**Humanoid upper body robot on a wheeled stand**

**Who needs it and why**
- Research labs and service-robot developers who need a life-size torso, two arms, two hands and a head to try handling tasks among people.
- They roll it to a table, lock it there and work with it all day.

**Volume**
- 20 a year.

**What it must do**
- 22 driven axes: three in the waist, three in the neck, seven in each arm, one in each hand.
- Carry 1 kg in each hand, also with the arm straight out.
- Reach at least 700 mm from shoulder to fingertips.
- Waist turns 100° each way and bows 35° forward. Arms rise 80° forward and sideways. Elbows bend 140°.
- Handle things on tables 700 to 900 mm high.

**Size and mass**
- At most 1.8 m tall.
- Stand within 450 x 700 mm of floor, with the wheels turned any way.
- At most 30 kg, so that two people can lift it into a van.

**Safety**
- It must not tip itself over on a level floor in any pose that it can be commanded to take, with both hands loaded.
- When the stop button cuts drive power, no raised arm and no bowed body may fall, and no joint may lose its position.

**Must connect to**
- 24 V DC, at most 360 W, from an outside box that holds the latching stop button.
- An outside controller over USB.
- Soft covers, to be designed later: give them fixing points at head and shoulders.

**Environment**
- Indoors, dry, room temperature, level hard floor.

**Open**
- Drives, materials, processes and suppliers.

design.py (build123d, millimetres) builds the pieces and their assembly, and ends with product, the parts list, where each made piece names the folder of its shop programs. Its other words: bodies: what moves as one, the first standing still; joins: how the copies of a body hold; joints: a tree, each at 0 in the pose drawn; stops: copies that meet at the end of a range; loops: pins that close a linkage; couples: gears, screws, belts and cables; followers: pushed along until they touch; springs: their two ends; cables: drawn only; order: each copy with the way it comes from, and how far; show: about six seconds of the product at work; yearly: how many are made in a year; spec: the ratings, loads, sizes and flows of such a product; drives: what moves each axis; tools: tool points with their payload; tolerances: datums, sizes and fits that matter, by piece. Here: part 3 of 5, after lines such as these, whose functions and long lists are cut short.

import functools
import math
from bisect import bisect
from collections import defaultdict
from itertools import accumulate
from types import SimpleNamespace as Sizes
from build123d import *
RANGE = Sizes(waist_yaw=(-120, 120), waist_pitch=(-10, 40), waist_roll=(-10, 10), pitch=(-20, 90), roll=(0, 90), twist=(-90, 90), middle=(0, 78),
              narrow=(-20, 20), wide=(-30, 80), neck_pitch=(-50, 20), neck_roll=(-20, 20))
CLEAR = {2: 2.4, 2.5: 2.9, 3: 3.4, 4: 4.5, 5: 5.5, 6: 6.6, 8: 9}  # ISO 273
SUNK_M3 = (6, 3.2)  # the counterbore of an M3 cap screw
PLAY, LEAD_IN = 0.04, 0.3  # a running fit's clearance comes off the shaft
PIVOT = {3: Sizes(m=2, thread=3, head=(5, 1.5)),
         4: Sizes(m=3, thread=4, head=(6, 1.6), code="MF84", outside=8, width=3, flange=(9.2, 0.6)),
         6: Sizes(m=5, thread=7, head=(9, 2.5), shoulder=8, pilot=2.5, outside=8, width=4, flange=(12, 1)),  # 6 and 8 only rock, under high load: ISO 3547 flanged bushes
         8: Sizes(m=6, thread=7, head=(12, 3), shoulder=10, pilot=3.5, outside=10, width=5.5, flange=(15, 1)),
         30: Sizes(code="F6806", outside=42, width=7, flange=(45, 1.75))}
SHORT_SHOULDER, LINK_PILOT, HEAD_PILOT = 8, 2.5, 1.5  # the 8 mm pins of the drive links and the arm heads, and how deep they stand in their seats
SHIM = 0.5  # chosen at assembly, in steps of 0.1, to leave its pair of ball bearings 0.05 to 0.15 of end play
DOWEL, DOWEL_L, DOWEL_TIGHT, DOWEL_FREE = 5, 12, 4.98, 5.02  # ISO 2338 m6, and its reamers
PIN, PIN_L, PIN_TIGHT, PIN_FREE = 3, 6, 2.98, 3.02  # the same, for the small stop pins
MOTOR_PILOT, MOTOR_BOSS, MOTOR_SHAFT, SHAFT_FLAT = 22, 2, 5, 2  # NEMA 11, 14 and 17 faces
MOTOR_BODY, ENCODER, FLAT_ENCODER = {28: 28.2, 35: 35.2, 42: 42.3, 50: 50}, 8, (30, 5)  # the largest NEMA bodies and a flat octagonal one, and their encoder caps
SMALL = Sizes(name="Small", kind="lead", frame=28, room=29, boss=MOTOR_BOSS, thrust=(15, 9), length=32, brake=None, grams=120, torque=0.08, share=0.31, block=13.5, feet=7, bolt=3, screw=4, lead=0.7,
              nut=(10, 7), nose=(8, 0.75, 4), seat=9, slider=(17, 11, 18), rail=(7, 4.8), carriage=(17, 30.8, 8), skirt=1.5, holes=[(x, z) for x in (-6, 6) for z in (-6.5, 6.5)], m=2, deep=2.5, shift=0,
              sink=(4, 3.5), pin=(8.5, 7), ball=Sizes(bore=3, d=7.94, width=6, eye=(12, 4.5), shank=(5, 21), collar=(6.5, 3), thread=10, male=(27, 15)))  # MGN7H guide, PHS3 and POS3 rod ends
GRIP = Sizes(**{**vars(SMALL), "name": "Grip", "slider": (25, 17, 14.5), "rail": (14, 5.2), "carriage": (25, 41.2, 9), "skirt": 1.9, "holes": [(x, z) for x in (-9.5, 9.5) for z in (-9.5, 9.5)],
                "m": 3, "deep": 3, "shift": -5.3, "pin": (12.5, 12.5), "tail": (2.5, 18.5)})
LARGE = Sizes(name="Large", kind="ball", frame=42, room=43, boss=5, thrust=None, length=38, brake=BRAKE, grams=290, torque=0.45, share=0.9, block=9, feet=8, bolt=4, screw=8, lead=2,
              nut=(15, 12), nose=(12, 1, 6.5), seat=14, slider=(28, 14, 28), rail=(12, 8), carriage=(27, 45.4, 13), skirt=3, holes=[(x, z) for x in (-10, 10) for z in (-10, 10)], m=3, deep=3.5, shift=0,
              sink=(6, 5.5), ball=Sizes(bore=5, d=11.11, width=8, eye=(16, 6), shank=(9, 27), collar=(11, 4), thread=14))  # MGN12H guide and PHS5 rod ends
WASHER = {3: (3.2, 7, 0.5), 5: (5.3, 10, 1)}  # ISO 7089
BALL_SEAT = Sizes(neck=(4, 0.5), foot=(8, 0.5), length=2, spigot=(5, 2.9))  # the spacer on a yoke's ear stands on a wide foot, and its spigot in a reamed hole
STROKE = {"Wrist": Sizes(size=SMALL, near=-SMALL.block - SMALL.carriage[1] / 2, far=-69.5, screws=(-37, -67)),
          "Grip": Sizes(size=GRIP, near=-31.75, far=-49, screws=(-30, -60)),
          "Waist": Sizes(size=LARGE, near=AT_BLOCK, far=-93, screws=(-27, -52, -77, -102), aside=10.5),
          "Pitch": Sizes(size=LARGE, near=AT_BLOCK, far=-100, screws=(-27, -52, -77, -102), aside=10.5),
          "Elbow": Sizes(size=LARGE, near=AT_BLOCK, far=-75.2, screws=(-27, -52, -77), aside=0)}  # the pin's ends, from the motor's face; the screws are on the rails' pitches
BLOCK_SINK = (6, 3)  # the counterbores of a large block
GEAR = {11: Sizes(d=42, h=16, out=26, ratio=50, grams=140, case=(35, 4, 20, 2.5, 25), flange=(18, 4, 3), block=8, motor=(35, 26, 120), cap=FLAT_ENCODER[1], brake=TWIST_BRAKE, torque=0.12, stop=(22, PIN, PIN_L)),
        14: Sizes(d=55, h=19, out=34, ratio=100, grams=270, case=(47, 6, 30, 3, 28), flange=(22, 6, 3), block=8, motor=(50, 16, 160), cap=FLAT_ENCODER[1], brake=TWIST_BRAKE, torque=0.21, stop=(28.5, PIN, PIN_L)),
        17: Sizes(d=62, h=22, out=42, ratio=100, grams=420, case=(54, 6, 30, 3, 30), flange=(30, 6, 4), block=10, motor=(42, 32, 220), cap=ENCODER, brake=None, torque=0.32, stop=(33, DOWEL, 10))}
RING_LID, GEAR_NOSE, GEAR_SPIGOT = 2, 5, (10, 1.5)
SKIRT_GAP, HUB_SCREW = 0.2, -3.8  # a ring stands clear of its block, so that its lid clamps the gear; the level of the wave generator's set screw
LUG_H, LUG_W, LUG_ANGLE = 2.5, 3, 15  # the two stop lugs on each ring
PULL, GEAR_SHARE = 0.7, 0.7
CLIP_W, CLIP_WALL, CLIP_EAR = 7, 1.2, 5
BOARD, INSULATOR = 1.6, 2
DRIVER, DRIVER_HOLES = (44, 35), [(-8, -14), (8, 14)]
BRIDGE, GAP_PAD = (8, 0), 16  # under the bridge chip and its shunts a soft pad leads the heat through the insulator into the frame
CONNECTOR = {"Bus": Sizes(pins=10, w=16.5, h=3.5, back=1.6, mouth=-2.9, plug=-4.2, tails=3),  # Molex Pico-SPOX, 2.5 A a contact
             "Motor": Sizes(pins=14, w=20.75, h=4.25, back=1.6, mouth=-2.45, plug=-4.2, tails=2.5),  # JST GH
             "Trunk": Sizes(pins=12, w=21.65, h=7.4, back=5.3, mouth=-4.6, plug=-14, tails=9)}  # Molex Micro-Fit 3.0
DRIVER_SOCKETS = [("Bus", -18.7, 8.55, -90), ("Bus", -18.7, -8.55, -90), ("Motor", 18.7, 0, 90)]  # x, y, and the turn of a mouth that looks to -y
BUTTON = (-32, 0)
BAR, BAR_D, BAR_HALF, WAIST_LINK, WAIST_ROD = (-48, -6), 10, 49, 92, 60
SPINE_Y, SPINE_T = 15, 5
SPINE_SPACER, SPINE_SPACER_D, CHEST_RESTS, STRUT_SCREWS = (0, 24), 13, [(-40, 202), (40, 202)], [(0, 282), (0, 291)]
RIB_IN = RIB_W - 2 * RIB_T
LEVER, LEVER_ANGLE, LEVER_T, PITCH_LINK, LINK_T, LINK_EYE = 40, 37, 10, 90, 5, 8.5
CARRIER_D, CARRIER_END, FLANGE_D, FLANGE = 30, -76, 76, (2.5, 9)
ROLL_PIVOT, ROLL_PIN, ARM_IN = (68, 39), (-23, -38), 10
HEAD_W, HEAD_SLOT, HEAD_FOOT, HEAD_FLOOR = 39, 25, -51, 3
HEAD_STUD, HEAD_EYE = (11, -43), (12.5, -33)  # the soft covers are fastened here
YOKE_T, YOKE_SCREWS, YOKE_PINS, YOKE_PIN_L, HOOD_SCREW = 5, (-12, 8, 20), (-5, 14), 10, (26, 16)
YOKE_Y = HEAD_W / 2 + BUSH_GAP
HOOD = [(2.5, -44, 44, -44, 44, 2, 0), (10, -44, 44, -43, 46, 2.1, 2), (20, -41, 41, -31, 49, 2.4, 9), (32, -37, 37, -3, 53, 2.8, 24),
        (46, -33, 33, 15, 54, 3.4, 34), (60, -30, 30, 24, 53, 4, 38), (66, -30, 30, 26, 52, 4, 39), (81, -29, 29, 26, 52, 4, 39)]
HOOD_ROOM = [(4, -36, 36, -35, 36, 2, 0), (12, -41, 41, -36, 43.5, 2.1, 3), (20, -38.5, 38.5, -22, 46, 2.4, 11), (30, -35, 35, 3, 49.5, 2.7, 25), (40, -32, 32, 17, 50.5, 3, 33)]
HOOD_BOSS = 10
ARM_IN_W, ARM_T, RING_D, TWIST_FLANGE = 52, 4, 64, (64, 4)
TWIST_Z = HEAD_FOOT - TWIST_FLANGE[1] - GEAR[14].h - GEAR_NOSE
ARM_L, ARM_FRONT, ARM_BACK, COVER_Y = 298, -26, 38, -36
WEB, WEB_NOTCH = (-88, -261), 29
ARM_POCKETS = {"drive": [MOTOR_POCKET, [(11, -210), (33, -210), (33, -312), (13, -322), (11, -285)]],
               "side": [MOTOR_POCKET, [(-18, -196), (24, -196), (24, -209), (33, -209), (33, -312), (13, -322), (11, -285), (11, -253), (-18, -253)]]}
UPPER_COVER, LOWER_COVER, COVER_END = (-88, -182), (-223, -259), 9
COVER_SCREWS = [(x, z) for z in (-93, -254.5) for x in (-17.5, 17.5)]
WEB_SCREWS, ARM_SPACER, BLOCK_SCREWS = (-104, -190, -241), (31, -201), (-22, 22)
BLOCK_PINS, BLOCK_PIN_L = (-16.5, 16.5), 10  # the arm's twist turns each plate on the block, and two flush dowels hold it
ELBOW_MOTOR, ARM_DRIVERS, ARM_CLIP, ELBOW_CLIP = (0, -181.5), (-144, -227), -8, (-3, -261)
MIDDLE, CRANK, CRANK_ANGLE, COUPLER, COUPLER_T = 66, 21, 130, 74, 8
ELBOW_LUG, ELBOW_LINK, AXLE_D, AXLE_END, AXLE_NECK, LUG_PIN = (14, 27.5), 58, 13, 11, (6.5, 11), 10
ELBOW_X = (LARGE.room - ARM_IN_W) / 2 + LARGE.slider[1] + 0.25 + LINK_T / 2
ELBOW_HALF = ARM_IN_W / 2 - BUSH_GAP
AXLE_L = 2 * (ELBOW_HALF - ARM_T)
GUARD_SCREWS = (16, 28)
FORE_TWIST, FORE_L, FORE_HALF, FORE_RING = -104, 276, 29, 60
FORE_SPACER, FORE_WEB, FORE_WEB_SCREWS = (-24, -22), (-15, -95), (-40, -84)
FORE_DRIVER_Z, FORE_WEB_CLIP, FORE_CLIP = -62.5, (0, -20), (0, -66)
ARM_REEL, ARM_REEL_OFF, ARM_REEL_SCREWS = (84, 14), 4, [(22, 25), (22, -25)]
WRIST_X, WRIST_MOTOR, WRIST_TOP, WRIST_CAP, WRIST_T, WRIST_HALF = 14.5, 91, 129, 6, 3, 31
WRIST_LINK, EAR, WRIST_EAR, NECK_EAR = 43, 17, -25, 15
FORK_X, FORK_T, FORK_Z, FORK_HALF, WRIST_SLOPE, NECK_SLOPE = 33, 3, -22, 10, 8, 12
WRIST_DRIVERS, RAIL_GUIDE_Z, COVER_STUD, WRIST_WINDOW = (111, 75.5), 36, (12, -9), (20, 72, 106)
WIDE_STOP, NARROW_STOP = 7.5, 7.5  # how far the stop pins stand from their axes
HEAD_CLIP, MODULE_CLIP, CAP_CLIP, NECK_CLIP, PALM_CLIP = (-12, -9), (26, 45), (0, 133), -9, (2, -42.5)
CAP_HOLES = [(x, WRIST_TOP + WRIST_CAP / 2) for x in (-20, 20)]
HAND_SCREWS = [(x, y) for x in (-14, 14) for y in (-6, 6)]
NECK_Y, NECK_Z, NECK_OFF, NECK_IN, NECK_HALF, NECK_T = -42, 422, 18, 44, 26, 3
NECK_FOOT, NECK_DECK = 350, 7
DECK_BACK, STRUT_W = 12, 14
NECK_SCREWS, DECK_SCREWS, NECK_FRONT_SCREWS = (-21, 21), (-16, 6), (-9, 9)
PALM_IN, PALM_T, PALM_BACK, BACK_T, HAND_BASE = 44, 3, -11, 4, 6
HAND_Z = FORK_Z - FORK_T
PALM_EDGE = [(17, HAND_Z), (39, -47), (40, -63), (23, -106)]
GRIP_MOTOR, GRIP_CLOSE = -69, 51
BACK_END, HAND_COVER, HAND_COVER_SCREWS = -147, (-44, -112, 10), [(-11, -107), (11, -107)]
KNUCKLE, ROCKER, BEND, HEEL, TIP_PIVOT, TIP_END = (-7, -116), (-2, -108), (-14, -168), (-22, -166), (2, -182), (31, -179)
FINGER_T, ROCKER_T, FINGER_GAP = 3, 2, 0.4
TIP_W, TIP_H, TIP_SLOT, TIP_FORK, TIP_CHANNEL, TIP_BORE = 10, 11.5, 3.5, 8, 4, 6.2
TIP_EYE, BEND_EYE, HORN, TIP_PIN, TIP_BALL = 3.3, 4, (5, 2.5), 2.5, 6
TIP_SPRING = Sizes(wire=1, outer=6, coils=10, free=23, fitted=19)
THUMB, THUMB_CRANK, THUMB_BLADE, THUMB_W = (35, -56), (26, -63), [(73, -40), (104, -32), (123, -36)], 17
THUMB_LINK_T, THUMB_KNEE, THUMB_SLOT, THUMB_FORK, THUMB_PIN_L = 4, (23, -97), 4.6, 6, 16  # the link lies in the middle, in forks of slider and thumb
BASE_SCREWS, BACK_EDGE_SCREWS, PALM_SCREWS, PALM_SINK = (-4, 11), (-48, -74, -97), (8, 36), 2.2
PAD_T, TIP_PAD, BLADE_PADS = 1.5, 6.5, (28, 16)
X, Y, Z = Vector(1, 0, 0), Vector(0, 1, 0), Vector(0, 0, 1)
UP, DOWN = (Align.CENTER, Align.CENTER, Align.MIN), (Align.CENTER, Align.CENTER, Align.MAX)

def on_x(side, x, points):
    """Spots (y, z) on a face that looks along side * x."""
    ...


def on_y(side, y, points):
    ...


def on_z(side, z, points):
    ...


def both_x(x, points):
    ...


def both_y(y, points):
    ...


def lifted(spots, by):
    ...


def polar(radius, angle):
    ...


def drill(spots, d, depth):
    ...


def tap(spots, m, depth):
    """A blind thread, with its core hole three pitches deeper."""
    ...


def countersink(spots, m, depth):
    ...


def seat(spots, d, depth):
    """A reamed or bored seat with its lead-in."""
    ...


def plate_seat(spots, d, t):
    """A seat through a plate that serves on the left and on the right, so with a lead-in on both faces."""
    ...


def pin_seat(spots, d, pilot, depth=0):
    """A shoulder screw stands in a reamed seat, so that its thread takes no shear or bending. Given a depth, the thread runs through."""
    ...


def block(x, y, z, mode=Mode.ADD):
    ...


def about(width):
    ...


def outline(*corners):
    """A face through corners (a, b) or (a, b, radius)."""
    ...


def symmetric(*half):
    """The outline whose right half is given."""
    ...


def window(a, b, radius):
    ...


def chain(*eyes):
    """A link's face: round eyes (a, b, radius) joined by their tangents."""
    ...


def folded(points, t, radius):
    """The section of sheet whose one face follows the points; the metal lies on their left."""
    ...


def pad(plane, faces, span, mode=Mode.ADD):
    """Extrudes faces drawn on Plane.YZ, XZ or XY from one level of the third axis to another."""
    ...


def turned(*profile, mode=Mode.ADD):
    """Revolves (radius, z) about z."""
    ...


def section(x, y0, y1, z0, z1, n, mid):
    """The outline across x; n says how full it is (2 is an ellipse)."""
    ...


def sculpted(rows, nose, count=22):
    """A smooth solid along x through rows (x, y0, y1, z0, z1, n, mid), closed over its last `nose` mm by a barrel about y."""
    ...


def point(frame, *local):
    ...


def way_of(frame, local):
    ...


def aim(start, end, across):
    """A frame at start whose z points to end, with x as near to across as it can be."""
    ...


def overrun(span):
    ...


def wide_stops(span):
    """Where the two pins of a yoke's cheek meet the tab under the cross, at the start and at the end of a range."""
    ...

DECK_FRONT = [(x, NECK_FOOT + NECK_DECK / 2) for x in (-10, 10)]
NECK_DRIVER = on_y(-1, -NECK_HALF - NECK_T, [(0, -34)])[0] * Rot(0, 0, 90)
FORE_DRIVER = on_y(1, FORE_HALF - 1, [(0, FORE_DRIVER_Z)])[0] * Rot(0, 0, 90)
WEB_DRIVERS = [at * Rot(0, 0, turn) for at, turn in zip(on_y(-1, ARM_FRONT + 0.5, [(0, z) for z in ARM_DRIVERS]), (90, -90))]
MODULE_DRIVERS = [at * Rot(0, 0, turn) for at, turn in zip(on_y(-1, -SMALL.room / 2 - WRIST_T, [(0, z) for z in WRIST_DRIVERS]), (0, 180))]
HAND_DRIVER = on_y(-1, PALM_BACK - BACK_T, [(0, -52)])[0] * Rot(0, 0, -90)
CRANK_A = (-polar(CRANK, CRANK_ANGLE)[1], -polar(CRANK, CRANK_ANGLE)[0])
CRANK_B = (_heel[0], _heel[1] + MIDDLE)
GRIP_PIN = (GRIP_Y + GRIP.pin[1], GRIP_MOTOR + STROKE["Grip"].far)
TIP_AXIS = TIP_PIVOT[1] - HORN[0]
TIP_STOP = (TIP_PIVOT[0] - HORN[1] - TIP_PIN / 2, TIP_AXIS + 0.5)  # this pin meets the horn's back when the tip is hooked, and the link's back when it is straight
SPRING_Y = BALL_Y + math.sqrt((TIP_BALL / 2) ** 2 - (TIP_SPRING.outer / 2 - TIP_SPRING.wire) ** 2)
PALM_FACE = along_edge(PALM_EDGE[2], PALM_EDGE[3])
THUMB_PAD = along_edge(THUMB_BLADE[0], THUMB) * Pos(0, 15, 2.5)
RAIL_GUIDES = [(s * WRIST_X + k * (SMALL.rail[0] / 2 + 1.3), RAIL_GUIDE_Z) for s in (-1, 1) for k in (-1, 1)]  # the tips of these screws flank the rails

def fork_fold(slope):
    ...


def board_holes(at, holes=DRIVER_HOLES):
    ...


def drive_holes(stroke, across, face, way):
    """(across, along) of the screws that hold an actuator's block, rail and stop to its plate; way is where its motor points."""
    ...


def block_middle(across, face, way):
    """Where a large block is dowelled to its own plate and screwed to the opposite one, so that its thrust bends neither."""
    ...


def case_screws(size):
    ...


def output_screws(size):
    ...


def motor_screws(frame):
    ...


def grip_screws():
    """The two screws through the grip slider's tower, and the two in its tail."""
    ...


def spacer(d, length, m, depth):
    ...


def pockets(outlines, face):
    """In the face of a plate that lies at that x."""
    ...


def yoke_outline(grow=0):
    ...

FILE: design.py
@functools.cache
def make_front_hood():
    face = YOKE_Y + YOKE_T
    with BuildPart() as part:
        add(sculpted(HOOD, 13))
        block((0, HOOD[-1][0] - 0.5), (-50, -0.15), (-50, 60), Mode.INTERSECT)
        boss = Solid.make_cylinder(HOOD_BOSS / 2, 50, Plane(on_y(-1, 0, [HOOD_SCREW])[0]))
        add(Solid.make_loft([section(*row) for row in HOOD_ROOM]) - boss, mode=Mode.SUBTRACT)
        drill(on_x(-1, 0, [(0, 0)]), FLANGE_D + 1, FLANGE[1] + 0.5)
        pad(Plane.XZ, yoke_outline(0.4), (-face, 0), Mode.SUBTRACT)
        pad(Plane.XZ, outline((5, -30), (14, -30, 3), (25, -14), (90, -14), (90, 60), (55, 60), (54, 47, 3), (34, 42), (5, 30)), (-YOKE_Y - 0.5, 0), Mode.SUBTRACT)
        drill(on_y(1, 0, [ROLL_PIVOT]), PIVOT[8].flange[0] + 1, 50)
        drill(on_y(1, 0, [HOOD_SCREW]), CLEAR[3], 50)
        drill(on_y(1, -face - 4, [HOOD_SCREW]), 6.5, 30)
    return part.part


def make_rear_hood():
    with BuildPart() as part:
        add(mirror(make_front_hood(), Plane.XZ, mode=Mode.PRIVATE))
    return part.part


def make_arm_head():
    """Its origin is the roll pivot; x points outward."""
    floor = HEAD_FOOT + HEAD_FLOOR
    with BuildPart() as part:
        pad(Plane.XZ, outline((-34, HEAD_FOOT), (17, HEAD_FOOT), (17, -36, 20), (10, 11, 9), (-10, 11, 9), (-16, -18, 10), (-34, -28, 7)), about(HEAD_W))
        pad(Plane.XY, window((-50, 7), about(HEAD_SLOT), 6.5), (floor, 12), Mode.SUBTRACT)
        drill(on_z(1, floor, [(x - ARM_IN, y) for x, y in output_screws(14)]), CLEAR[3], HEAD_FLOOR)
        pin_seat(both_y(HEAD_W / 2, [(0, 0)]), 8, HEAD_PILOT, HEAD_W / 2)
        tap(both_y(HEAD_W / 2, [HEAD_STUD]), 3, 7.5)
        drill(both_y(HEAD_W / 2, [HEAD_EYE]), CLEAR[3], 5)
        drill(both_y(HEAD_W / 2, [ROLL_PIN]), PIVOT[6].outside, HEAD_W / 2)
        drill(both_y(HEAD_W / 2, [ROLL_PIN]), PIVOT[6].head[0] + 1, (HEAD_W - HEAD_SLOT) / 2 - LINK_T)
    return part.part


def make_twist_flange():
    d, t = TWIST_FLANGE
    with BuildPart() as part:
        turned((0, 0), (d / 2, 0), (d / 2, t - 1), (d / 2 - 1, t), (0, t))
        seat(on_z(-1, 0, [(0, 0)]), GEAR_SPIGOT[0], t)
        drill(on_z(1, t, output_screws(14)), CLEAR[3], t)
        drill(on_z(1, t, [(0, GEAR[14].stop[0])]), PIN_TIGHT, t)
    return part.part


# ================================================================ upper arm, elbow and forearm
def arm_plate(carries_actuator):
    top, block_z = TWIST_Z - 0.5, TWIST_Z - GEAR[14].block / 2
    with BuildPart() as part:
        pad(Plane.YZ, outline((ARM_FRONT, top, 2), (26, top, 2), (30, -110, 10), (ARM_BACK, -195, 60), (ARM_BACK, -ARM_L - 32, 30), (ARM_FRONT, -ARM_L - 32, 30)), about(ARM_T))
        pad(Plane.YZ, window((12, 19), (-153, -116), 3), about(ARM_T), Mode.SUBTRACT)
        plate_seat(on_x(1, ARM_T / 2, [(0, -ARM_L)]), PIVOT[8].outside, ARM_T)
        plate_seat(on_x(1, ARM_T / 2, [(CRANK_A[0], CRANK_A[1] - ARM_L)]), PIVOT[6].outside, ARM_T)
        drill(on_x(1, ARM_T / 2, [(y, block_z) for y in BLOCK_SCREWS]), CLEAR[4], ARM_T)
        drill(on_x(1, ARM_T / 2, [(y, block_z) for y in BLOCK_PINS]), PIN_FREE, ARM_T)
        drill(on_x(1, ARM_T / 2, [ARM_SPACER]), CLEAR[4], ARM_T)
        drill(on_x(1, ARM_T / 2, [(ARM_FRONT + ARM_T / 2 + 0.5, z) for z in WEB_SCREWS]), CLEAR[2.5], ARM_T)
        if carries_actuator:
            pockets(ARM_POCKETS["drive"], ARM_T / 2)
            drill(on_x(1, ARM_T / 2, sum(drive_holes("Elbow", *ELBOW_MOTOR, 1), [])), CLEAR[LARGE.bolt], ARM_T)
            seat(on_x(1, ARM_T / 2, [block_middle(*ELBOW_MOTOR, 1)]), DOWEL_FREE, ARM_T)
        else:
            pockets(ARM_POCKETS["side"], -ARM_T / 2)
            drill(on_x(1, ARM_T / 2, [block_middle(*ELBOW_MOTOR, 1)]), CLEAR[LARGE.bolt], ARM_T)
            drill(on_x(1, ARM_T / 2, [ELBOW_CLIP]), 3, ARM_T)
    return part.part


def make_arm_drive_plate():
    return arm_plate(True)


def make_arm_side_plate():
    return arm_plate(False)


def make_arm_web():
    front = ARM_FRONT + 0.5
    with BuildPart() as part:
        block(about(ARM_IN_W), (front, front + ARM_T), WEB)
        pad(Plane.XZ, [outline((-15, -203, 4), (6, -203, 4), (6, -220, 4), (18.5, -220, 4), (18.5, -186, 1), (22.5, -186, 2), (22.5, -169, 3), (-15, -169, 4)), window(about(WEB_NOTCH), (-120, WEB[0] + 10), 4),
                       window(about(24), (WEB[1] - 10, -250), 4)], (front, front + ARM_T), Mode.SUBTRACT)
        tap(both_x(ARM_IN_W / 2, [(front + ARM_T / 2, z) for z in WEB_SCREWS]), 2.5, 5)
        drill([hole for at in WEB_DRIVERS for hole in board_holes(at)], 2, ARM_T)
        drill(on_y(-1, front, COVER_SCREWS), 2.5, ARM_T)
    return part.part


def arm_cover(span, screws):
    """It is screwed on at the first end of its span, on either side of a way that is wider than the motor's plug; the other end is open for the bus."""
    back, wall, half, way = ARM_FRONT + 0.5, 1.6, ARM_IN_W / 2 - 0.2, math.copysign(1, span[1] - span[0])
    with BuildPart() as part:
        pad(Plane.XY, symmetric((half - 6, COVER_Y, 1), (half, COVER_Y + 6, 1), (half, back)), span)
        pad(Plane.XY, symmetric((half - 6.7, COVER_Y + wall), (half - wall, COVER_Y + 6.7), (half - wall, back)), (span[0] + COVER_END * way, span[1] - wall * way), Mode.SUBTRACT)
        block(about(DRIVER[1] + 2), (COVER_Y + wall, back), (span[1], span[1] - wall * way), Mode.SUBTRACT)
        block(about(CONNECTOR["Motor"].w + 3), (COVER_Y + wall, back), span, Mode.SUBTRACT)
        drill(on_y(-1, COVER_Y, screws), CLEAR[2.5], back - COVER_Y)
        drill(on_y(-1, COVER_Y, screws), 5.2, 2)
    return part.part


def make_upper_arm_cover():
    return arm_cover(UPPER_COVER, COVER_SCREWS[:2])


def make_lower_arm_cover():
    return arm_cover(LOWER_COVER[::-1], COVER_SCREWS[2:])


def make_arm_spacer():
    return spacer(7, ARM_IN_W, 4, 7.5)


def make_elbow_axle():
    """Its ends are pressed into the cheeks, and its neck lets the coupler pass at both ends of the range."""
    r, end, neck, waist, half = AXLE_D / 2, AXLE_END / 2 + 0.02, AXLE_NECK[0] / 2, AXLE_NECK[1] / 2, AXLE_L / 2
    side = [(neck, waist), (r, waist), (r, half), (end, half), (end, ELBOW_HALF - LEAD_IN), (end - LEAD_IN, ELBOW_HALF), (0, ELBOW_HALF)]
    with BuildPart() as part:
        turned(*[(x, -z) for x, z in reversed(side)], *side)
        pin_seat(on_z(1, ELBOW_HALF, [(0, 0)]) + on_z(-1, -ELBOW_HALF, [(0, 0)]), 8, PIVOT[8].pilot)
    return part.part


def make_lug_pin():
    """Its ends stand in the cheeks; the link runs between its flange and the collar."""
    r, end, half, flange = (LUG_PIN - PLAY) / 2, 3 - PLAY / 4, AXLE_L / 2, ELBOW_X - LINK_T / 2 - 0.25
    tip = half + ARM_T
    with BuildPart() as part:
        turned((0, -tip), (end - LEAD_IN, -tip), (end, LEAD_IN - tip), (end, -half), (r, -half), (r, flange - 2), (r + 1, flange - 2), (r + 1, flange), (r, flange),
               (r, half - LEAD_IN), (r - LEAD_IN, half), (end, half), (end, tip - LEAD_IN), (end - LEAD_IN, tip), (0, tip))
    return part.part


def make_elbow_cheek():
    """Its origin is the upper pivot; the lug is cranked to pass the guide's rail."""
    with BuildPart() as part:
        pad(Plane.YZ, chain((*ELBOW_LUG, 6), (ELBOW_LUG[0], 6, 7.5), (0, 0, 10), (0, -MIDDLE, 10)), about(ARM_T))
        drill(on_x(1, ARM_T / 2, [(0, 0), (0, -MIDDLE)]), AXLE_END, ARM_T)
        drill(on_x(1, ARM_T / 2, [ELBOW_LUG]), 6, ARM_T)
    return part.part


def make_elbow_coupler():
    half, t = ELBOW_HALF, COUPLER_T / 2
    with BuildPart() as part:
        pad(Plane.XZ, symmetric((half, -t), (half, t), (t, t, 3.2), (t, COUPLER - t, 3.2), (half, COUPLER - t), (half, COUPLER + t)), about(COUPLER_T))
        pin_seat(both_x(half, [(0, 0), (0, COUPLER)]), 6, PIVOT[6].pilot)
        drill(on_y(1, t, [(0, z) for z in GUARD_SCREWS]), 2.5, COUPLER_T)
    return part.part


def make_elbow_guard():
    t = COUPLER_T / 2
    with BuildPart() as part:
        pad(Plane.YZ, outline((t + 2, -3), (t + 4, -3), (t + 15, 28, 40), (t + 17, 46), (t + 15, 46), (t + 13, 28, 38)), about(42))
        pad(Plane.YZ, outline((t, 10), (t + 7.5, 10), (t + 13.8, 29), (t + 14, 33), (t, 33)), about(COUPLER_T))
        drill(on_y(1, t + 3, [(0, z) for z in GUARD_SCREWS]), CLEAR[2.5], 3)
        drill(on_y(-1, t + 3, [(0, z) for z in GUARD_SCREWS]), 5.2, 20)
    return part.part

def make_forearm_plate():
    with BuildPart() as part:
        pad(Plane.YZ, outline((-FORE_HALF, FORE_TWIST + 0.5), (FORE_HALF, FORE_TWIST + 0.5), (FORE_HALF, 25, 11), (-FORE_HALF, 25, 28)), about(ARM_T))
        plate_seat(on_x(1, ARM_T / 2, [(0, 0)]), PIVOT[8].outside, ARM_T)
        plate_seat(on_x(1, ARM_T / 2, [CRANK_B]), PIVOT[6].outside, ARM_T)
        drill(on_x(1, ARM_T / 2, [(y, FORE_TWIST + GEAR[11].block / 2) for y in (-19, 19)]), CLEAR[3], ARM_T)
        drill(on_x(1, ARM_T / 2, [FORE_SPACER]), CLEAR[4], ARM_T)
        drill(on_x(1, ARM_T / 2, [FORE_CLIP]), 3, ARM_T)
        drill(on_x(1, ARM_T / 2, [(FORE_HALF - ARM_T / 2 - 1, z) for z in FORE_WEB_SCREWS]), CLEAR[2.5], ARM_T)
    return part.part


def make_forearm_web():
    back = FORE_HALF - 1
    with BuildPart() as part:
        block(about(ARM_IN_W), (back - ARM_T, back), FORE_WEB)
        pad(Plane.XZ, [window((-30, -12), (-35, -8), 4), window((12, 30), (-35, -8), 4), window(about(26), (-100, -87), 4)], (back - ARM_T, back), Mode.SUBTRACT)
        drill(on_y(1, back, [FORE_WEB_CLIP]), 3, ARM_T)
        tap(both_x(ARM_IN_W / 2, [(back - ARM_T / 2, z) for z in FORE_WEB_SCREWS]), 2.5, 5)
        drill(board_holes(FORE_DRIVER), 2, ARM_T)
    return part.part


def make_forearm_reel():
    """The wrist's cable lies in it as a loose coil, which closes and opens as the forearm twists."""
    d, h = ARM_REEL
    with BuildPart() as part:
        with Locations((ARM_REEL_OFF, 0, 0)):
            Cylinder(d / 2, h, align=UP)
        drill(on_z(1, h, [(ARM_REEL_OFF, 0)]), d - 3.2, h - 2.5)
        drill(on_z(1, h, [(0, 0)]), FORE_RING + 0.5, h)
        drill(on_z(1, h, ARM_REEL_SCREWS), CLEAR[2.5], h)
        pad(Plane.XY, window((33.5, 41.5), about(24), 3.9), (0, h), Mode.SUBTRACT)
    return part.part


# ================================================================ wrist and head module
def wrist_holes():
    blocks, rails, _ = zip(*(drive_holes("Wrist", s * WRIST_X, WRIST_MOTOR, 1) for s in (-1, 1)))
    return sum(blocks, []), sum(rails, [])


def outer_feet():
    return [(x, z) for x, z in wrist_holes()[0] if abs(x) > WRIST_X]


def make_wrist_front_plate():
    y = -SMALL.room / 2 - WRIST_T
    with BuildPart() as part:
        pad(Plane.XZ, symmetric((0, -11.5, 7), (27, 18, 10), (WRIST_HALF, 60, 40), (WRIST_HALF, WRIST_TOP + WRIST_CAP, 4)), (y, y + WRIST_T))
        seat(on_y(-1, y, [(0, 0)]), PIVOT[4].outside, WRIST_T)
        countersink(on_y(-1, y, wrist_holes()[0]), 3, WRIST_T)
        drill(on_y(-1, y, wrist_holes()[1] + CAP_HOLES), CLEAR[3], WRIST_T)
        drill(on_y(-1, y, [(0, 50)]), 9, WRIST_T)
        drill(on_y(-1, y, [(0, NARROW_STOP)]), PIN_TIGHT, WRIST_T)
        drill(on_y(-1, y, RAIL_GUIDES), 2.5, WRIST_T)
        drill(on_y(-1, y, [MODULE_CLIP]), 3, WRIST_T)
        drill([hole for at in MODULE_DRIVERS for hole in board_holes(at)], 2, WRIST_T)
    return part.part


def make_wrist_rear_plate():
    y = SMALL.room / 2 + WRIST_T
    with BuildPart() as part:
        pad(Plane.XZ, symmetric((5, -7.5, 5), (WRIST_HALF, 58, 30), (WRIST_HALF, WRIST_TOP + WRIST_CAP, 4)), (y - WRIST_T, y))
        pad(Plane.XZ, window(about(WRIST_WINDOW[0]), WRIST_WINDOW[1:], 9), (y - WRIST_T, y), Mode.SUBTRACT)
        seat(on_y(1, y, [(0, 0)]), PIVOT[4].outside, WRIST_T)
        drill(on_y(1, y, outer_feet() + CAP_HOLES), CLEAR[3], WRIST_T)
        drill(on_y(1, y, [(0, 56)]), 9, WRIST_T)
    return part.part


def fork(ear, slope, span):
    """The yoke of a wrist or the neck, bent from sheet: base, slopes and cheeks with the links' ears."""
    ear, top = polar(EAR, ear), FORK_Z + slope + 1.3
    brow = ear[1] + 4.5
    notch = [(6.5, brow, 2), (6.5, 1, 4), (3, 6.5, 4), (-1, 8, 3)] if brow < 0 else [(4, 8, 7)]  # a low ear is cut free for the swing of its link
    pad(Plane.XZ, folded(fork_fold(slope), FORK_T, FORK_T), about(50))
    pad(Plane.YZ, outline((-FORK_HALF, -30), (FORK_HALF, -30), (FORK_HALF, top), (ear[0] + 4.5, max(top, ear[1] - 6), 3), (ear[0] + 4.5, brow, 4), *notch, (-FORK_HALF, 8, 6)), about(80), Mode.INTERSECT)
    seat(both_x(FORK_X + FORK_T, [(0, 0)]), PIVOT[4].outside, FORK_T)
    drill(both_x(FORK_X + FORK_T, [ear]), BALL_SEAT.spigot[0], FORK_T)
    drill(both_x(FORK_X + FORK_T, wide_stops(span)), PIN_TIGHT, FORK_T)


def make_wrist_yoke():
    with BuildPart() as part:
        fork(WRIST_EAR, WRIST_SLOPE, RANGE.wide)
        drill(on_z(1, FORK_Z, HAND_SCREWS), CLEAR[3], FORK_T)
    return part.part


def make_neck_yoke():
    with BuildPart() as part:
        fork(NECK_EAR, NECK_SLOPE, RANGE.neck_pitch)
        pad(Plane.XY, outline((-15, 0), (15, 0), (15, NECK_OFF + 13, 8), (-15, NECK_OFF + 13, 8)), (HAND_Z, FORK_Z))
        drill(on_z(1, FORK_Z, [(x, y + NECK_OFF) for x, y in output_screws(11)]), CLEAR[3], FORK_T)
        drill(on_z(1, FORK_Z, [(0, NECK_OFF)]), GEAR_SPIGOT[0], FORK_T)
        drill(on_z(1, FORK_Z, [(0, NECK_OFF - GEAR[11].stop[0])]), PIN_TIGHT, FORK_T)
    return part.part


def make_head_cap():
    with BuildPart() as part:
        pad(Plane.XY, window(about(2 * WRIST_HALF - 4), about(SMALL.room), 2), (WRIST_TOP, WRIST_TOP + WRIST_CAP))
        drill(on_z(1, WRIST_TOP + WRIST_CAP, [(-8, 0), (8, 0)]), 10, WRIST_CAP)
        drill(on_z(1, WRIST_TOP + WRIST_CAP, [HEAD_CLIP, COVER_STUD]), 3, WRIST_CAP)
        tap(both_y(SMALL.room / 2, CAP_HOLES), 3, 6)
    return part.part


def make_forearm_cap():
    top = FORE_L + FORE_TWIST - GEAR[11].h - GEAR_NOSE
    with BuildPart() as part:
        pad(Plane.XY, Face(Wire.make_circle(FORE_RING / 2)), (top - 6, top))
        pad(Plane.XY, window(about(52), about(SMALL.room), 4), (WRIST_TOP, top - 6))
        pad(Plane.XY, window(about(30), about(22), 4.5), (WRIST_TOP, top - 5), Mode.SUBTRACT)
        seat(on_z(1, top, [(0, 0)]), GEAR_SPIGOT[0], 5)
        drill(on_z(1, top, output_screws(11)), CLEAR[3], 5)
        drill(on_z(1, top, [(0, GEAR[11].stop[0])]), PIN_TIGHT, 6)
        tap(on_x(-1, -26, [CAP_CLIP]), 3, 4.5)
        tap(both_y(SMALL.room / 2, CAP_HOLES), 3, 6)
    return part.part


# ================================================================ neck: from the yaw gear's seat
def make_neck_plate():
    foot, t = NECK_FOOT - NECK_Z, GEAR[11].block
    with BuildPart() as part:
        pad(Plane.YZ, outline((-NECK_HALF, foot), (DECK_BACK, foot), (NECK_HALF, foot + 14, 3), (NECK_HALF, -0.5), (-NECK_HALF, -0.5)), about(NECK_T))
        pad(Plane.YZ, window(about(32), (foot + 18, -13), 2), about(NECK_T), Mode.SUBTRACT)
        drill(on_x(1, NECK_T / 2, [(y, -t / 2) for y in NECK_SCREWS] + [(y, foot + NECK_DECK / 2) for y in DECK_SCREWS]), CLEAR[3], NECK_T)
    return part.part


def make_neck_deck():
    foot = NECK_FOOT - NECK_Z
    with BuildPart() as part:
        block(about(NECK_IN), (-NECK_HALF, DECK_BACK), (foot, foot + NECK_DECK))
        drill(on_z(1, foot + NECK_DECK, [(0, -8)]), 14, NECK_DECK)
        tap(on_y(1, DECK_BACK, [(0, foot + NECK_DECK / 2)]), 3, 6)
        tap(both_x(NECK_IN / 2, [(y, foot + NECK_DECK / 2) for y in DECK_SCREWS]), 3, 6)
        tap(on_y(-1, -NECK_HALF, [(x, z - NECK_Z) for x, z in DECK_FRONT]), 3, 6)
    return part.part


def make_neck_strut():
    """It carries the deck's rear edge on the spine, so that a push on the head doesn't twist the collar."""
    back, top = -SPINE_Y - SPINE_T, NECK_FOOT + NECK_DECK
    with BuildPart() as part:
        pad(Plane.XZ, window(about(STRUT_W), (STRUT_SCREWS[0][1] - 5, top + 1), 2), (NECK_Y + DECK_BACK, back))
        drill(on_y(1, back, [*STRUT_SCREWS, (0, top - NECK_DECK / 2)]), CLEAR[3], back - NECK_Y - DECK_BACK)
    return part.part


def make_neck_front():
    with BuildPart() as part:
        pad(Plane.XZ, window(about(NECK_IN), (-61, -0.5), 2), (-NECK_HALF - NECK_T, -NECK_HALF))
        drill(on_y(1, -NECK_HALF, [(x, -GEAR[11].block / 2) for x in NECK_FRONT_SCREWS]), CLEAR[3], NECK_T)
        drill(board_holes(NECK_DRIVER), 2, NECK_T)
    return part.part


# ================================================================ hand
def make_hand_base():
    with BuildPart() as part:
        block(about(PALM_IN), (PALM_BACK, PALM_EDGE[0][0]), (HAND_Z - HAND_BASE, HAND_Z))
        drill(on_z(1, HAND_Z, HAND_SCREWS), 3, HAND_BASE)
        tap(both_x(PALM_IN / 2, [(y, HAND_Z - HAND_BASE / 2) for y in BASE_SCREWS]), 2.5, 4)
    return part.part


def make_hand_back():
    y, (feet, rail, _) = PALM_BACK - BACK_T, drive_holes("Grip", 0, GRIP_MOTOR, 1)
    with BuildPart() as part:
        pad(Plane.XZ, symmetric((15, BACK_END, 4), (16, -106, 2), (PALM_IN / 2, -102), (PALM_IN / 2, HAND_Z)), (y, PALM_BACK))
        countersink(on_y(-1, y, feet), 3, BACK_T)
        drill(on_y(-1, y, rail), CLEAR[3], BACK_T)
        drill(on_y(-1, y, HAND_COVER_SCREWS), 2.5, BACK_T)
        pad(Plane.XZ, window((13.5, 26), (-93, -79), 2), (y, PALM_BACK), Mode.SUBTRACT)
        drill(board_holes(HAND_DRIVER), 2, BACK_T)
        tap(both_x(PALM_IN / 2, [(y + BACK_T / 2, z) for z in BACK_EDGE_SCREWS]), 2.5, 4)
    return part.part


def make_hand_cover():
    """It covers the driver and its motor lead on the back of the hand, and leaves the bus sockets free."""
    (top, end, depth), y, wall, half = HAND_COVER, PALM_BACK - BACK_T, 1.2, PALM_IN / 2 - 0.3
    with BuildPart() as part:
        pad(Plane.YZ, outline((y, top), (y - depth, top), (y - depth, end + 18, 12), (y - 4, end + 9), (y - 4, end), (y, end)), about(2 * half))
        pad(Plane.XZ, symmetric((15, end, 2), (15.5, end + 6), (half, end + 11), (half, top)), (y - depth, y), Mode.INTERSECT)
        pad(Plane.YZ, outline((y, top), (y - depth + wall, top), (y - depth + wall, end + 18.4, 11), (y - 3.8, end + 11.2), (y, end + 11.2)), about(2 * (half - wall)), Mode.SUBTRACT)
        block(about(7), (y - 2.2, y), (end + 9, end + 12), Mode.SUBTRACT)
        drill(on_y(-1, y - 4, HAND_COVER_SCREWS), CLEAR[2.5], 4)
    return part.part


def make_palm_plate():
    back = PALM_BACK - BACK_T - 1
    with BuildPart() as part:
        pad(Plane.YZ, outline((back, HAND_Z, 2), *PALM_EDGE, (-4, -124, 6), (back, -120, 5)), about(PALM_T))
        drill(on_x(1, PALM_T / 2, [KNUCKLE, ROCKER]), 2, PALM_T)
        drill(on_x(1, PALM_T / 2, [(y, HAND_Z - HAND_BASE / 2) for y in BASE_SCREWS] + [(PALM_BACK - BACK_T / 2, z) for z in BACK_EDGE_SCREWS] + [THUMB]), CLEAR[2.5], PALM_T)
        drill(on_x(1, PALM_T / 2, [PALM_CLIP]), 3, PALM_T)
        tap([PALM_FACE * Pos(0, y, 0) for y in PALM_SCREWS], 2, 5)
    return part.part


def palm_screws():
    return [PALM_FACE * Pos(s * (PALM_IN + PALM_T) / 2, y, 4) for s in (-1, 1) for y in PALM_SCREWS]


def make_palm_cover():
    with BuildPart() as part:
        pad(Plane.YZ, outline((21, -28.8), (39.2, -46.9), *PALM_EDGE[2:], (*tuple(point(PALM_FACE, 0, math.dist(*PALM_EDGE[2:]), 4))[1:], 2), tuple(point(PALM_FACE, 0, 0, 4))[1:], (43, -45, 6), (24, -25.8, 1)), about(PALM_IN + 2 * PALM_T + 3))
        pad(Plane.XZ, [window(about(THUMB_W + 3), (-79, -40), 4), window(about(9), (-125, -90), 2)], (15, 50), Mode.SUBTRACT)
        drill(both_x(PALM_IN / 2, [ROCKER]), 52, ROCKER_T + 1)  # room for the rockers
        drill(palm_screws(), CLEAR[2], 4)
        drill(palm_screws(), 4.2, PALM_SINK)
    return part.part


def make_finger_root():
    with BuildPart() as part:
        pad(Plane.YZ, chain((*KNUCKLE, 7), (-13, -140, 5.5), (*BEND, 4.5)), about(FINGER_T))
        drill(on_x(1, FINGER_T / 2, [KNUCKLE, BEND]), 3, FINGER_T)
    return part.part


def make_finger_rocker():
    reach = Vector(*GRIP_PIN) - Vector(*ROCKER)
    near, far = (Vector(*ROCKER) + reach.normalized() * r for r in (GRIP_PIN[0] - ROCKER[0] - 0.3, reach.length + 0.3))
    with BuildPart() as part:
        pad(Plane.YZ, chain((far.X, far.Y, 4.3), (*ROCKER, 5), (*HEEL, 3.2)), about(ROCKER_T))
        pad(Plane.YZ, chain((near.X, near.Y, 2.1), (far.X, far.Y, 2.1)), about(ROCKER_T), Mode.SUBTRACT)
        drill(on_x(1, ROCKER_T / 2, [ROCKER, HEEL]), 3, ROCKER_T)
    return part.part


def make_finger_middle():
    with BuildPart() as part:
        pad(Plane.YZ, chain((*HEEL, 3.2), (*BEND, BEND_EYE), (*TIP_PIVOT, TIP_EYE)) + chain((*TIP_PIVOT, HORN[1]), (TIP_PIVOT[0], TIP_AXIS, HORN[1])), about(FINGER_T))
        drill(on_x(1, FINGER_T / 2, [HEEL, BEND]), 2, FINGER_T)
        drill(on_x(1, FINGER_T / 2, [TIP_PIVOT]), TIP_PIN + PLAY, FINGER_T)
    return part.part


def make_finger_tip():
    """A fork at its root takes the middle link; ball and spring lie in the bore, and show in the channel along its back."""
    (end, face), root, floor = TIP_END, TIP_STOP[0] - 3, SPRING_Y + TIP_SPRING.fitted
    back = face - TIP_H
    with BuildPart() as part:
        pad(Plane.YZ, outline((root, back, 3), (end, back, 1.5), (end, face), (root + 2, face, 3), (root, face - 4, 3)), about(TIP_W))
        block(about(TIP_SLOT), (root, TIP_FORK), (back, face), Mode.SUBTRACT)
        pad(Plane.XY, window(about(TIP_CHANNEL), (root - 5, floor - 1), 1.9), (back, TIP_AXIS), Mode.SUBTRACT)
        drill(on_y(-1, root, [(0, TIP_AXIS)]), TIP_BORE, floor - root)
        drill(on_x(1, TIP_W / 2, [TIP_PIVOT, TIP_STOP]), TIP_PIN - PLAY / 2, TIP_W)
    return part.part


def make_tip_spring():
    s = TIP_SPRING
    with BuildPart() as part:
        Cylinder(s.outer / 2, s.fitted, align=UP)
        Hole(s.outer / 2 - s.wire)
    return part.part


def rubber_pad(w, length):
    with BuildPart() as part:
        pad(Plane.XY, window(about(w), about(length), 2), (0, PAD_T))
    return part.part


def make_finger_pad():
    return rubber_pad(3 * FINGER_T, 22)


def make_thumb_pad():
    return rubber_pad(THUMB_W - 1, 24)


def make_tip_pad():
    return rubber_pad(3 * FINGER_T, TIP_PAD)


def make_blade_pad():
    return rubber_pad(THUMB_W - 3, BLADE_PADS[0])


def make_nail_pad():
    return rubber_pad(THUMB_W - 3, BLADE_PADS[1])


def make_thumb():
    """Its root is a fork, and the link's pin is pressed through both prongs."""
    with BuildPart() as part:
        pad(Plane.YZ, chain((*THUMB_CRANK, 4), (*THUMB, 5.5)) + chain((*THUMB, 2.5), *[(*p, 2.5) for p in THUMB_BLADE]), about(THUMB_W))
        pad(Plane.YZ, chain((*THUMB, 5.5), (*tuple(point(THUMB_PAD, 0, 14, -2.5))[1:], 2.5)), about(THUMB_W))
        block(about(THUMB_SLOT), (0, THUMB[0] + THUMB_FORK), (-80, -40), Mode.SUBTRACT)
        drill(on_x(1, THUMB_W / 2, [THUMB]), 4, THUMB_W)
        drill(on_x(1, THUMB_W / 2, [THUMB_CRANK]), PIN_TIGHT, THUMB_W)
    return part.part


def make_thumb_link():
    with BuildPart() as part:
        pad(Plane.YZ, chain((*GRIP_PIN, 4), (*THUMB_KNEE, 3), (*THUMB_CRANK, 3.5)), about(THUMB_LINK_T))
        drill(on_x(1, THUMB_LINK_T / 2, [GRIP_PIN]), 4.02, THUMB_LINK_T)
        drill(on_x(1, THUMB_LINK_T / 2, [THUMB_CRANK]), PIN + PLAY, THUMB_LINK_T)
    return part.part


def make_thumb_trunnion():
    """z = 0 is the palm plate."""
    collar, r = (THUMB_W - PALM_IN) / 2 + 0.1, 2 - PLAY / 2
    with BuildPart() as part:
        turned((0, collar - 6), (r - LEAD_IN, collar - 6), (r, collar - 6 + LEAD_IN), (r, collar), (3.5, collar), (3.5, 0), (0, 0))
        tap(on_z(1, 0, [(0, 0)]), 2.5, 5)
    return part.part


def make_link_collar():
    """It keeps the elbow's link in line with its slider."""
    with BuildPart() as part:
        Cylinder(LUG_PIN / 2 + 2, AXLE_L / 2 - ELBOW_X - LINK_T / 2 - 0.25, align=UP)
        Hole(LUG_PIN / 2 + 0.05)
    return part.part


def make_grip_pin():
    """It passes through the slider, where a set screw holds it, to both rockers."""
    with BuildPart() as part:
        Cylinder(2 - PLAY / 4, PALM_IN - 0.6)
        chamfer(part.edges().filter_by(GeomType.CIRCLE), LEAD_IN)
    return part.part


# ================================================================ how it goes together
# Every thread is set with medium thread lock, the drive nuts too; screws are class 10.9 or A2-70. Sliding pins, ball screws and lead screws are greased.
places, bodies = defaultdict(list), defaultdict(list)
joins, joints, loops, couples, stops, drives, tools, springs, followers = ([] for _ in range(9))
frames, plugs, clamps, outlets = {}, {}, {}, {}


def listed(vector):
    return [round(v, 9) for v in vector]


class Bench:
    """The steps in which one group is put together. A way is given in the frame of what is put."""

    def __init__(self, name):
        self.name, self.steps = name, []

    def unit(self, parts, at=None, way=None, travel=120):
        """Copies (piece, body, place) that go in at one step."""
        names = []
        for piece, body, place in parts:
            places[piece].append(place)
            names.append(f"{piece}-{len(places[piece])}")
            bodies[body].append(names[-1])
        self.steps.append({"put": names, **({"from": listed(way_of(at, way)), "travel": travel} if self.steps else {})})
        return names

    def put(self, piece, body, at, way=Z, travel=120):
        return self.unit([(piece, body, at)], at, way, travel)[0]

    def screws(self, piece, body, frame, spots, travel=60):
        """Screws go in along their axes; those that point the same way share a step."""
        batches = defaultdict(list)
        for spot in spots:
            batches[tuple(round(v, 2) + 0 for v in way_of(frame * spot, Z))].append((piece, body, frame * spot))
        return [name for batch in batches.values() for name in self.unit(batch, batch[0][2], Z, travel)]

    def add(self, group, at=None, way=None, travel=200):
        first = not self.steps
        self.steps.append({"group": group.name, "steps": group.steps})
        self.steps.append({"put": ["@" + group.name], **({} if first else {"from": listed(way_of(at, way)), "travel": travel})})


def joint(name, kind, on, moves, at, axis, span=None, pose=0, **more):
    joints.append({"name": name, "type": kind, "on": on, "moves": moves, "at": listed(at.position), "axis": listed(way_of(at, axis)),
                   **({"range": [round(end - pose, 2) for end in span]} if span else {}), **more})


def loop(a, b, at, axis, **more):
    loops.append({"between": [a, b], "at": listed(at.position), "axis": listed(way_of(at, axis)), **more})


def drive(name, by, peak, speed, brake=False, **more):
    drives.append({"joint": name, "by": by, "rated": round(PULL * peak, 1), "peak": round(peak, 1), "speed": speed, "brake": brake, **more})


def last(piece):
    return f"{piece}-{len(places[piece])}"


def homes(name, pins, other):
    """The pins that meet the other copy just before the start and just past the end of a hinge's range."""
    span = next(j["range"] for j in joints if j["name"] == name)
    stops.extend({"joint": name, "at": at, "between": [pin, other]} for at, pin in zip(overrun(span), pins))


def screwed(leverage, size=LARGE):
    """N m that a screw actuator gives at its joint."""
    return math.tau * size.torque * size.share * leverage / size.lead


def geared(size):
    return GEAR[size].torque * GEAR[size].ratio * GEAR_SHARE


def pressed(bench, piece, host, body, at, travel=60):
    joins.append([bench.put(piece, body, at, travel=travel), host, "press"])
    return last(piece)


def dowel(bench, host, body, spot, proud, d=DOWEL, length=DOWEL_L):
    return pressed(bench, f"Dowel pin {d}x{length}", host, body, spot * Pos(0, 0, proud - length), 25)


def twist_pin(bench, host, body, face, size, side=1):
    """The pin on a strain wave gear's output side that runs between the lugs of its ring."""
    radius, d, length = GEAR[size].stop
    return dowel(bench, host, body, face * Pos(0, side * radius, 0), LUG_H, d, length)


def bushed(piece, body, at, seats):
    """A plate with its flanged bushes, which are pressed in from the inner face; seats is {size: spots}."""
    group = Bench(f"{piece.lower()} {len(places[piece]) + 1}")
    host = group.put(piece, body, at)
    for d, spots in seats.items():
        for spot in spots:
            pressed(group, f"Flanged bush {d}", host, body, at * spot)
    return group


def bushed_link(piece, body, at, length, pin):
    group = Bench(body)
    link = group.put(piece, body, at)
    for spot, d in zip(on_x(1, LINK_T / 2, [(0, 0), (0, length)]), (8, pin)):
        pressed(group, f"Plain bearing {d}x{d + 2}x{LINK_T}", link, body, at * spot)
    return group


def clamp(bench, name, d, body, at, screw=6, plate=0):
    """A P-clip, screwed into a thread or, through a plate of that thickness, into a nut."""
    bench.put(f"Cable clamp {d}", body, at, travel=20)
    bench.screws(f"Button screw M3x{screw}", body, at, [Pos(0, 0, 2 * CLIP_WALL)], 20)
    if plate:
        bench.put("Nut M3", body, at * Rot(180, 0, 0) * Pos(0, 0, plate), travel=8)
    clamps[name] = body, [at * mouth for mouth in both_y(CLIP_W / 2, [(d / 2 + CLIP_EAR, d / 2 + CLIP_WALL)])]


def shoulder_screw(d, length):
    return f"Shoulder screw {d}x{round(length, 1):g}"


def pivots(bench, d, body, frame, spots, shoulder=None, pilot=None):
    """Shoulder screws that run in the outer body's bushes and stand in seats in these faces of the inner body."""
    shoulder, pilot = shoulder or PIVOT[d].shoulder, pilot or PIVOT[d].pilot
    bench.screws(shoulder_screw(d, shoulder), body, frame, lifted(spots, shoulder - pilot), 30)


def link_pin(bench, body, eye):
    pivots(bench, 8, body, eye, [Pos(0, 0, -LINK_T / 2 - 0.25)], SHORT_SHOULDER, LINK_PILOT)


def ball_pivots(bench, outer, inner, frame, spots, depth):
    """Flanged ball bearings in the outer body's cheeks, on shimmed shoulder screws that seat on the inner body, depth below the cheek's face."""
    flange = PIVOT[4].flange[1]
    for spot in spots:
        bench.unit([("Outer ring 4", outer, frame * spot), ("Inner ring 4", inner, frame * spot)], frame * spot, Z, 30)
        bench.put("Shim 4x6", inner, frame * spot * Pos(0, 0, flange), travel=30)
        bench.screws(shoulder_screw(4, depth + flange + SHIM), inner, frame, lifted([spot], flange + SHIM), 30)


def driver(bench, name, body, at, kind="Driver", holes=DRIVER_HOLES, sockets=DRIVER_SOCKETS):
    group, top = Bench(name + " board"), at * Pos(0, 0, INSULATOR + BOARD)
    card = group.put(kind + " board", body, at * Pos(0, 0, INSULATOR))
    parts = [(f"{c} connector", body, top * Pos(x, y, 0) * Rot(0, 0, turn)) for c, x, y, turn in sockets]
    plugs[name] = [(body, place * Location(Plane((0, CONNECTOR[c].plug, CONNECTOR[c].h / 2), x_dir=X, z_dir=-Y))) for (_, _, place), (c, *_) in zip(parts, sockets)]
    joins.extend([part, card, "solder"] for part in group.unit(parts + [("Ready button", body, top * Pos(*BUTTON, 0))] * (kind == "Master"), at, Z, 15))
    bench.put(kind + " insulator", body, at, travel=30)
    if kind == "Driver":
        bench.put("Gap pad", body, at * Pos(*BRIDGE, 0), travel=30)
    bench.add(group, at, Z, 30)
    bench.screws("Cap screw M2x6", body, at, on_z(1, INSULATOR + BOARD, holes), 30)


def outlet(name, body, at, frame, length, brake, cap):
    """A motor's lead may leave by any side of its cap or brake, or by its top."""
    half, depth = (brake.d / 2, brake.length) if brake else (frame / 2 - 2, cap)
    faces = both_x(half, [(0, length + depth / 2)]) + both_y(half, [(0, length + depth / 2)]) + on_z(1, length + depth + cap * bool(brake), [(0, 0)])
    outlets[name] = body, [at * face for face in faces]


def screw_motor(bench, name, size, stroke, body, at, nut_z):
    """The motor with its screw and nut goes in from behind its block."""
    unit = LARGE if size is LARGE else SMALL
    motor, screw, nut = bench.unit([(f"{unit.name} screw motor", body, at), (f"{stroke} {size.kind} screw", name + " screw", at), (f"{unit.name} {size.kind} nut", name + " slider", at * Pos(0, 0, nut_z))], at, Z, 130)
    joint(name + " screw", "hinge", body, name + " screw", at, Z)
    couples.append({"follows": name + " screw", "drive": name + " slide", "ratio": -360 / size.lead, "between": [screw, nut], "unit": True})
    outlet(name, body, at, size.frame, size.length, size.brake, FLAT_ENCODER[1])
    return [motor, screw]


def actuator(bench, name, stroke, body, at, pin_z, plate, stop_side=0):
    """Guide, motor, screw and slider on a plate of that thickness. A large one ends its travel on its block and on a stop. Gives the motor's two copies and the slider's frame.
    The rail's screws are tightened last, after the slider has been run to both ends, so that the rail follows the screw."""
    s = STROKE[stroke]
    size, moving, there = s.size, name + " slider", at * Pos(0, 0, pin_z)
    outside = -size.room / 2 - plate
    feet, rail_screws, stop = drive_holes(stroke, 0, 0, 1)
    stop, span = [(-stop_side * x, z) for x, z in stop], {"Waist": RIB_IN, "Pitch": RIB_IN, "Elbow": ARM_IN_W}.get(stroke)
    rail, carriage = bench.unit([(f"{stroke} rail", body, at), (f"{size.name} carriage", moving, there * Pos(0, 0, size.shift))], at, Y, 30)
    bench.screws(f"Button screw M{size.bolt}x{10 if span else 2 * plate}", body, at, on_y(-1, outside, rail_screws))
    group = Bench(name + " actuator")
    motor_seat = group.put({RIB_IN: "Rib block", ARM_IN_W: "Elbow block"}.get(span, "Small block"), body, at)
    ends = [rail, rail if size is GRIP else motor_seat]
    if span:
        dowel(group, motor_seat, body, at * on_y(-1, -size.room / 2, [block_middle(0, 0, 1)])[0], plate)
        ends[0] = bench.put("Guide stop", body, at * on_y(1, -size.room / 2, stop)[0], travel=30)
        bench.screws("Button screw M4x12", body, at, on_y(-1, outside, stop))
    by = screw_motor(group, name, size, stroke, body, at, pin_z + size.seat)
    group.screws("Cap screw M3x10" if span else "Cap screw M2.5x16", body, at, on_z(-1, BLOCK_SINK[1] * bool(span) - size.block, motor_screws(size.frame)), 120)
    group.put(f"{'Waist' if stroke == 'Waist' else size.name} slider", moving, there, -Z)
    bench.add(group, at, Y, 60)
    bench.screws("Button screw M4x10" if span else "Countersunk screw M3x8", body, at, on_y(-1, outside, feet))
    if size is GRIP:
        for length, spots in zip((25, 5), grip_screws()):
            bench.screws(f"Button screw M{size.m}x{length}", moving, there, spots)
    else:
        bench.screws(f"Cap screw M{size.m}x{20 if span else 16}", moving, there, on_y(1, size.slider[1] - size.sink[1], size.holes))
    joint(name + " slide", "slide", body, moving, there, Z, (s.far, s.near), pin_z)
    stops.extend({"joint": name + " slide", "at": end, "between": [carriage, copy]} for end, copy in zip(joints[-1]["range"], ends))
    return by, there


def pin_level(at, pin, target, length, side):
    """Where along an actuator its pin (x, y) stands when a link of that length reaches the target."""
    p = point(at.inverse(), target)
    return p.Z + side * math.sqrt(length ** 2 - (p.X - pin[0]) ** 2 - (p.Y - pin[1]) ** 2)


def ball_link(name, size, top, foot, top_body, foot_body):
    """Between two ball frames: two rod ends on a threaded rod, or a male one in a female one, with lock nuts."""
    group, length, body = Bench(name + " link"), (top.position - foot.position).length, name + " link"
    up, down = aim(foot.position, top.position, way_of(foot, Z)), aim(top.position, foot.position, way_of(top, Z))
    if size is SMALL:
        group.unit([("Male rod end", body, up), ("Male rod end ball", foot_body, foot)])
    else:
        group.put(f"Threaded rod M{size.ball.bore}x{WAIST_ROD}", body, up * Pos(0, 0, (length + WAIST_ROD) / 2))
    for end, ball, holder in [(up, foot, foot_body)] * (size is LARGE) + [(down, top, top_body)]:
        group.put(f"Nut M{size.ball.bore}", body, end * Pos(0, 0, size.ball.shank[1]), -Z, 20)
        group.unit([(f"{size.name} rod end", body, end), (f"{size.name} rod end ball", holder, ball)], end, -Z, 20)
    joint(name + " ball", "ball", top_body, body, down, Z, (-45, 45))
    loop(body, foot_body, foot, Z, type="ball")
    return group


def ball_offset(size):
    """From a slider's face to the centre of the ball on it."""
    return WASHER[size.ball.bore][2] + size.ball.width / 2


def hang_link(bench, name, size, top, foot, foot_body, screw):
    """A ball link is screwed to its slider, on a washer."""
    m, body = size.ball.bore, name + " slider"
    bench.put(f"Washer M{m}", body, top * Pos(0, 0, -ball_offset(size)), travel=20)
    bench.add(ball_link(name, size, top, foot, body, foot_body), top, Z, 40)
    bench.screws(f"Button screw M{m}x{screw}", body, top, [Pos(0, 0, size.ball.width / 2)])

def twist_drive(bench, name, size, ring, case, output, at, turn=0, reverse=False):
    """Motor, strain wave gear and ring on a block; the ring is turned to its stop pin. The joint is listed by the caller; reverse says that it turns the output about -Z in the case."""
    g, face = GEAR[size], at * Pos(0, 0, -GEAR[size].block) * Rot(180, 0, 0)
    by = bench.unit([(f"Twist motor {size}", case, face), (f"Twist rotor {size}", name + " rotor", face)], at, -Z, 80)
    bench.screws(f"Cap screw M3x{g.block}", case, at, on_z(1, -SUNK_M3[1], motor_screws(g.motor[0])))
    _, flexspline, generator = bench.unit([(f"Gear case {size}", case, at), (f"Gear output {size}", output, at), (f"Wave generator {size}", name + " rotor", at)], at, Z, 30)
    bench.screws("Set screw M3x4", name + " rotor", at, on_x(1, SHAFT_FLAT + 4, [(0, HUB_SCREW)]), 40)
    bench.put(ring, case, at * Rot(0, 0, turn), travel=40)
    bench.screws(f"Button screw M{g.case[3]}x{g.case[4]}", case, at, on_z(1, g.h + RING_LID, case_screws(size)))
    joint(name + " rotor", "hinge", case, name + " rotor", at, Z)
    couples.append({"follows": name + " rotor", "drive": name, "ratio": g.ratio * (1 if reverse else -1), "between": [generator, flexspline], "unit": True})
    outlet(name, case, face, *g.motor[:2], g.brake, g.cap)
    return by


def wrist_module(name, body, yoke_body, at, yoke, ear):
    """Two small actuators between tapered plates. Gives the module, the two motors, the feet of its links on the yoke, and its stop pin."""
    bench, by, sides, front = Bench(name + " module"), [], [], -SMALL.room / 2 - WRIST_T
    stop = dowel(bench, bench.put("Wrist front plate", body, at), body, at * on_y(-1, front, [(0, NARROW_STOP)])[0], 0, PIN, PIN_L)
    bench.screws("Button screw M2.5x4", body, at, on_y(-1, front, RAIL_GUIDES))
    for side, letter in ((-1, "a"), (1, "b")):
        axis, pin = at * Pos(side * WRIST_X, 0, WRIST_MOTOR), (side * (SMALL.pin[0] + ball_offset(SMALL)), SMALL.pin[1])
        foot = yoke * on_x(side, side * (FORK_X - BALL_SEAT.length - SMALL.ball.width / 2), [polar(EAR, ear)])[0]
        motor, there = actuator(bench, f"{name} {letter}", "Wrist", body, axis, pin_level(axis, pin, foot.position, WRIST_LINK, 1), WRIST_T)
        by.append(motor)
        sides.append((f"{name} {letter}", there * on_x(side, pin[0], [(pin[1], 0)])[0], foot))
    for link, top, foot in sides:
        hang_link(bench, link, SMALL, top, foot, yoke_body, 14)
    bench.put("Wrist rear plate", body, at, Y, 40)
    bench.screws("Button screw M3x8", body, at, on_y(1, SMALL.room / 2 + WRIST_T, outer_feet()))
    for letter, spot in zip("ba", MODULE_DRIVERS):
        driver(bench, f"{name} {letter}", body, at * spot)
    return bench, by, [foot for _, _, foot in sides], stop


def wrist_cross(bench, body, cross_body, at, cross):
    bench.put("Wrist cross", cross_body, cross, -Z, 40)
    ball_pivots(bench, body, cross_body, at, both_y(SMALL.room / 2 + WRIST_T, [(0, 0)]), WRIST_T + 0.4)


def seated_yoke(bench, piece, body, at, ear):
    """A yoke with the seats of its two balls, which are pressed in from inside."""
    host = bench.put(piece, body, at)
    for side in (-1, 1):
        pressed(bench, "Ball seat", host, body, at * on_x(-side, side * FORK_X, [polar(EAR, ear)])[0], 20)
    return host
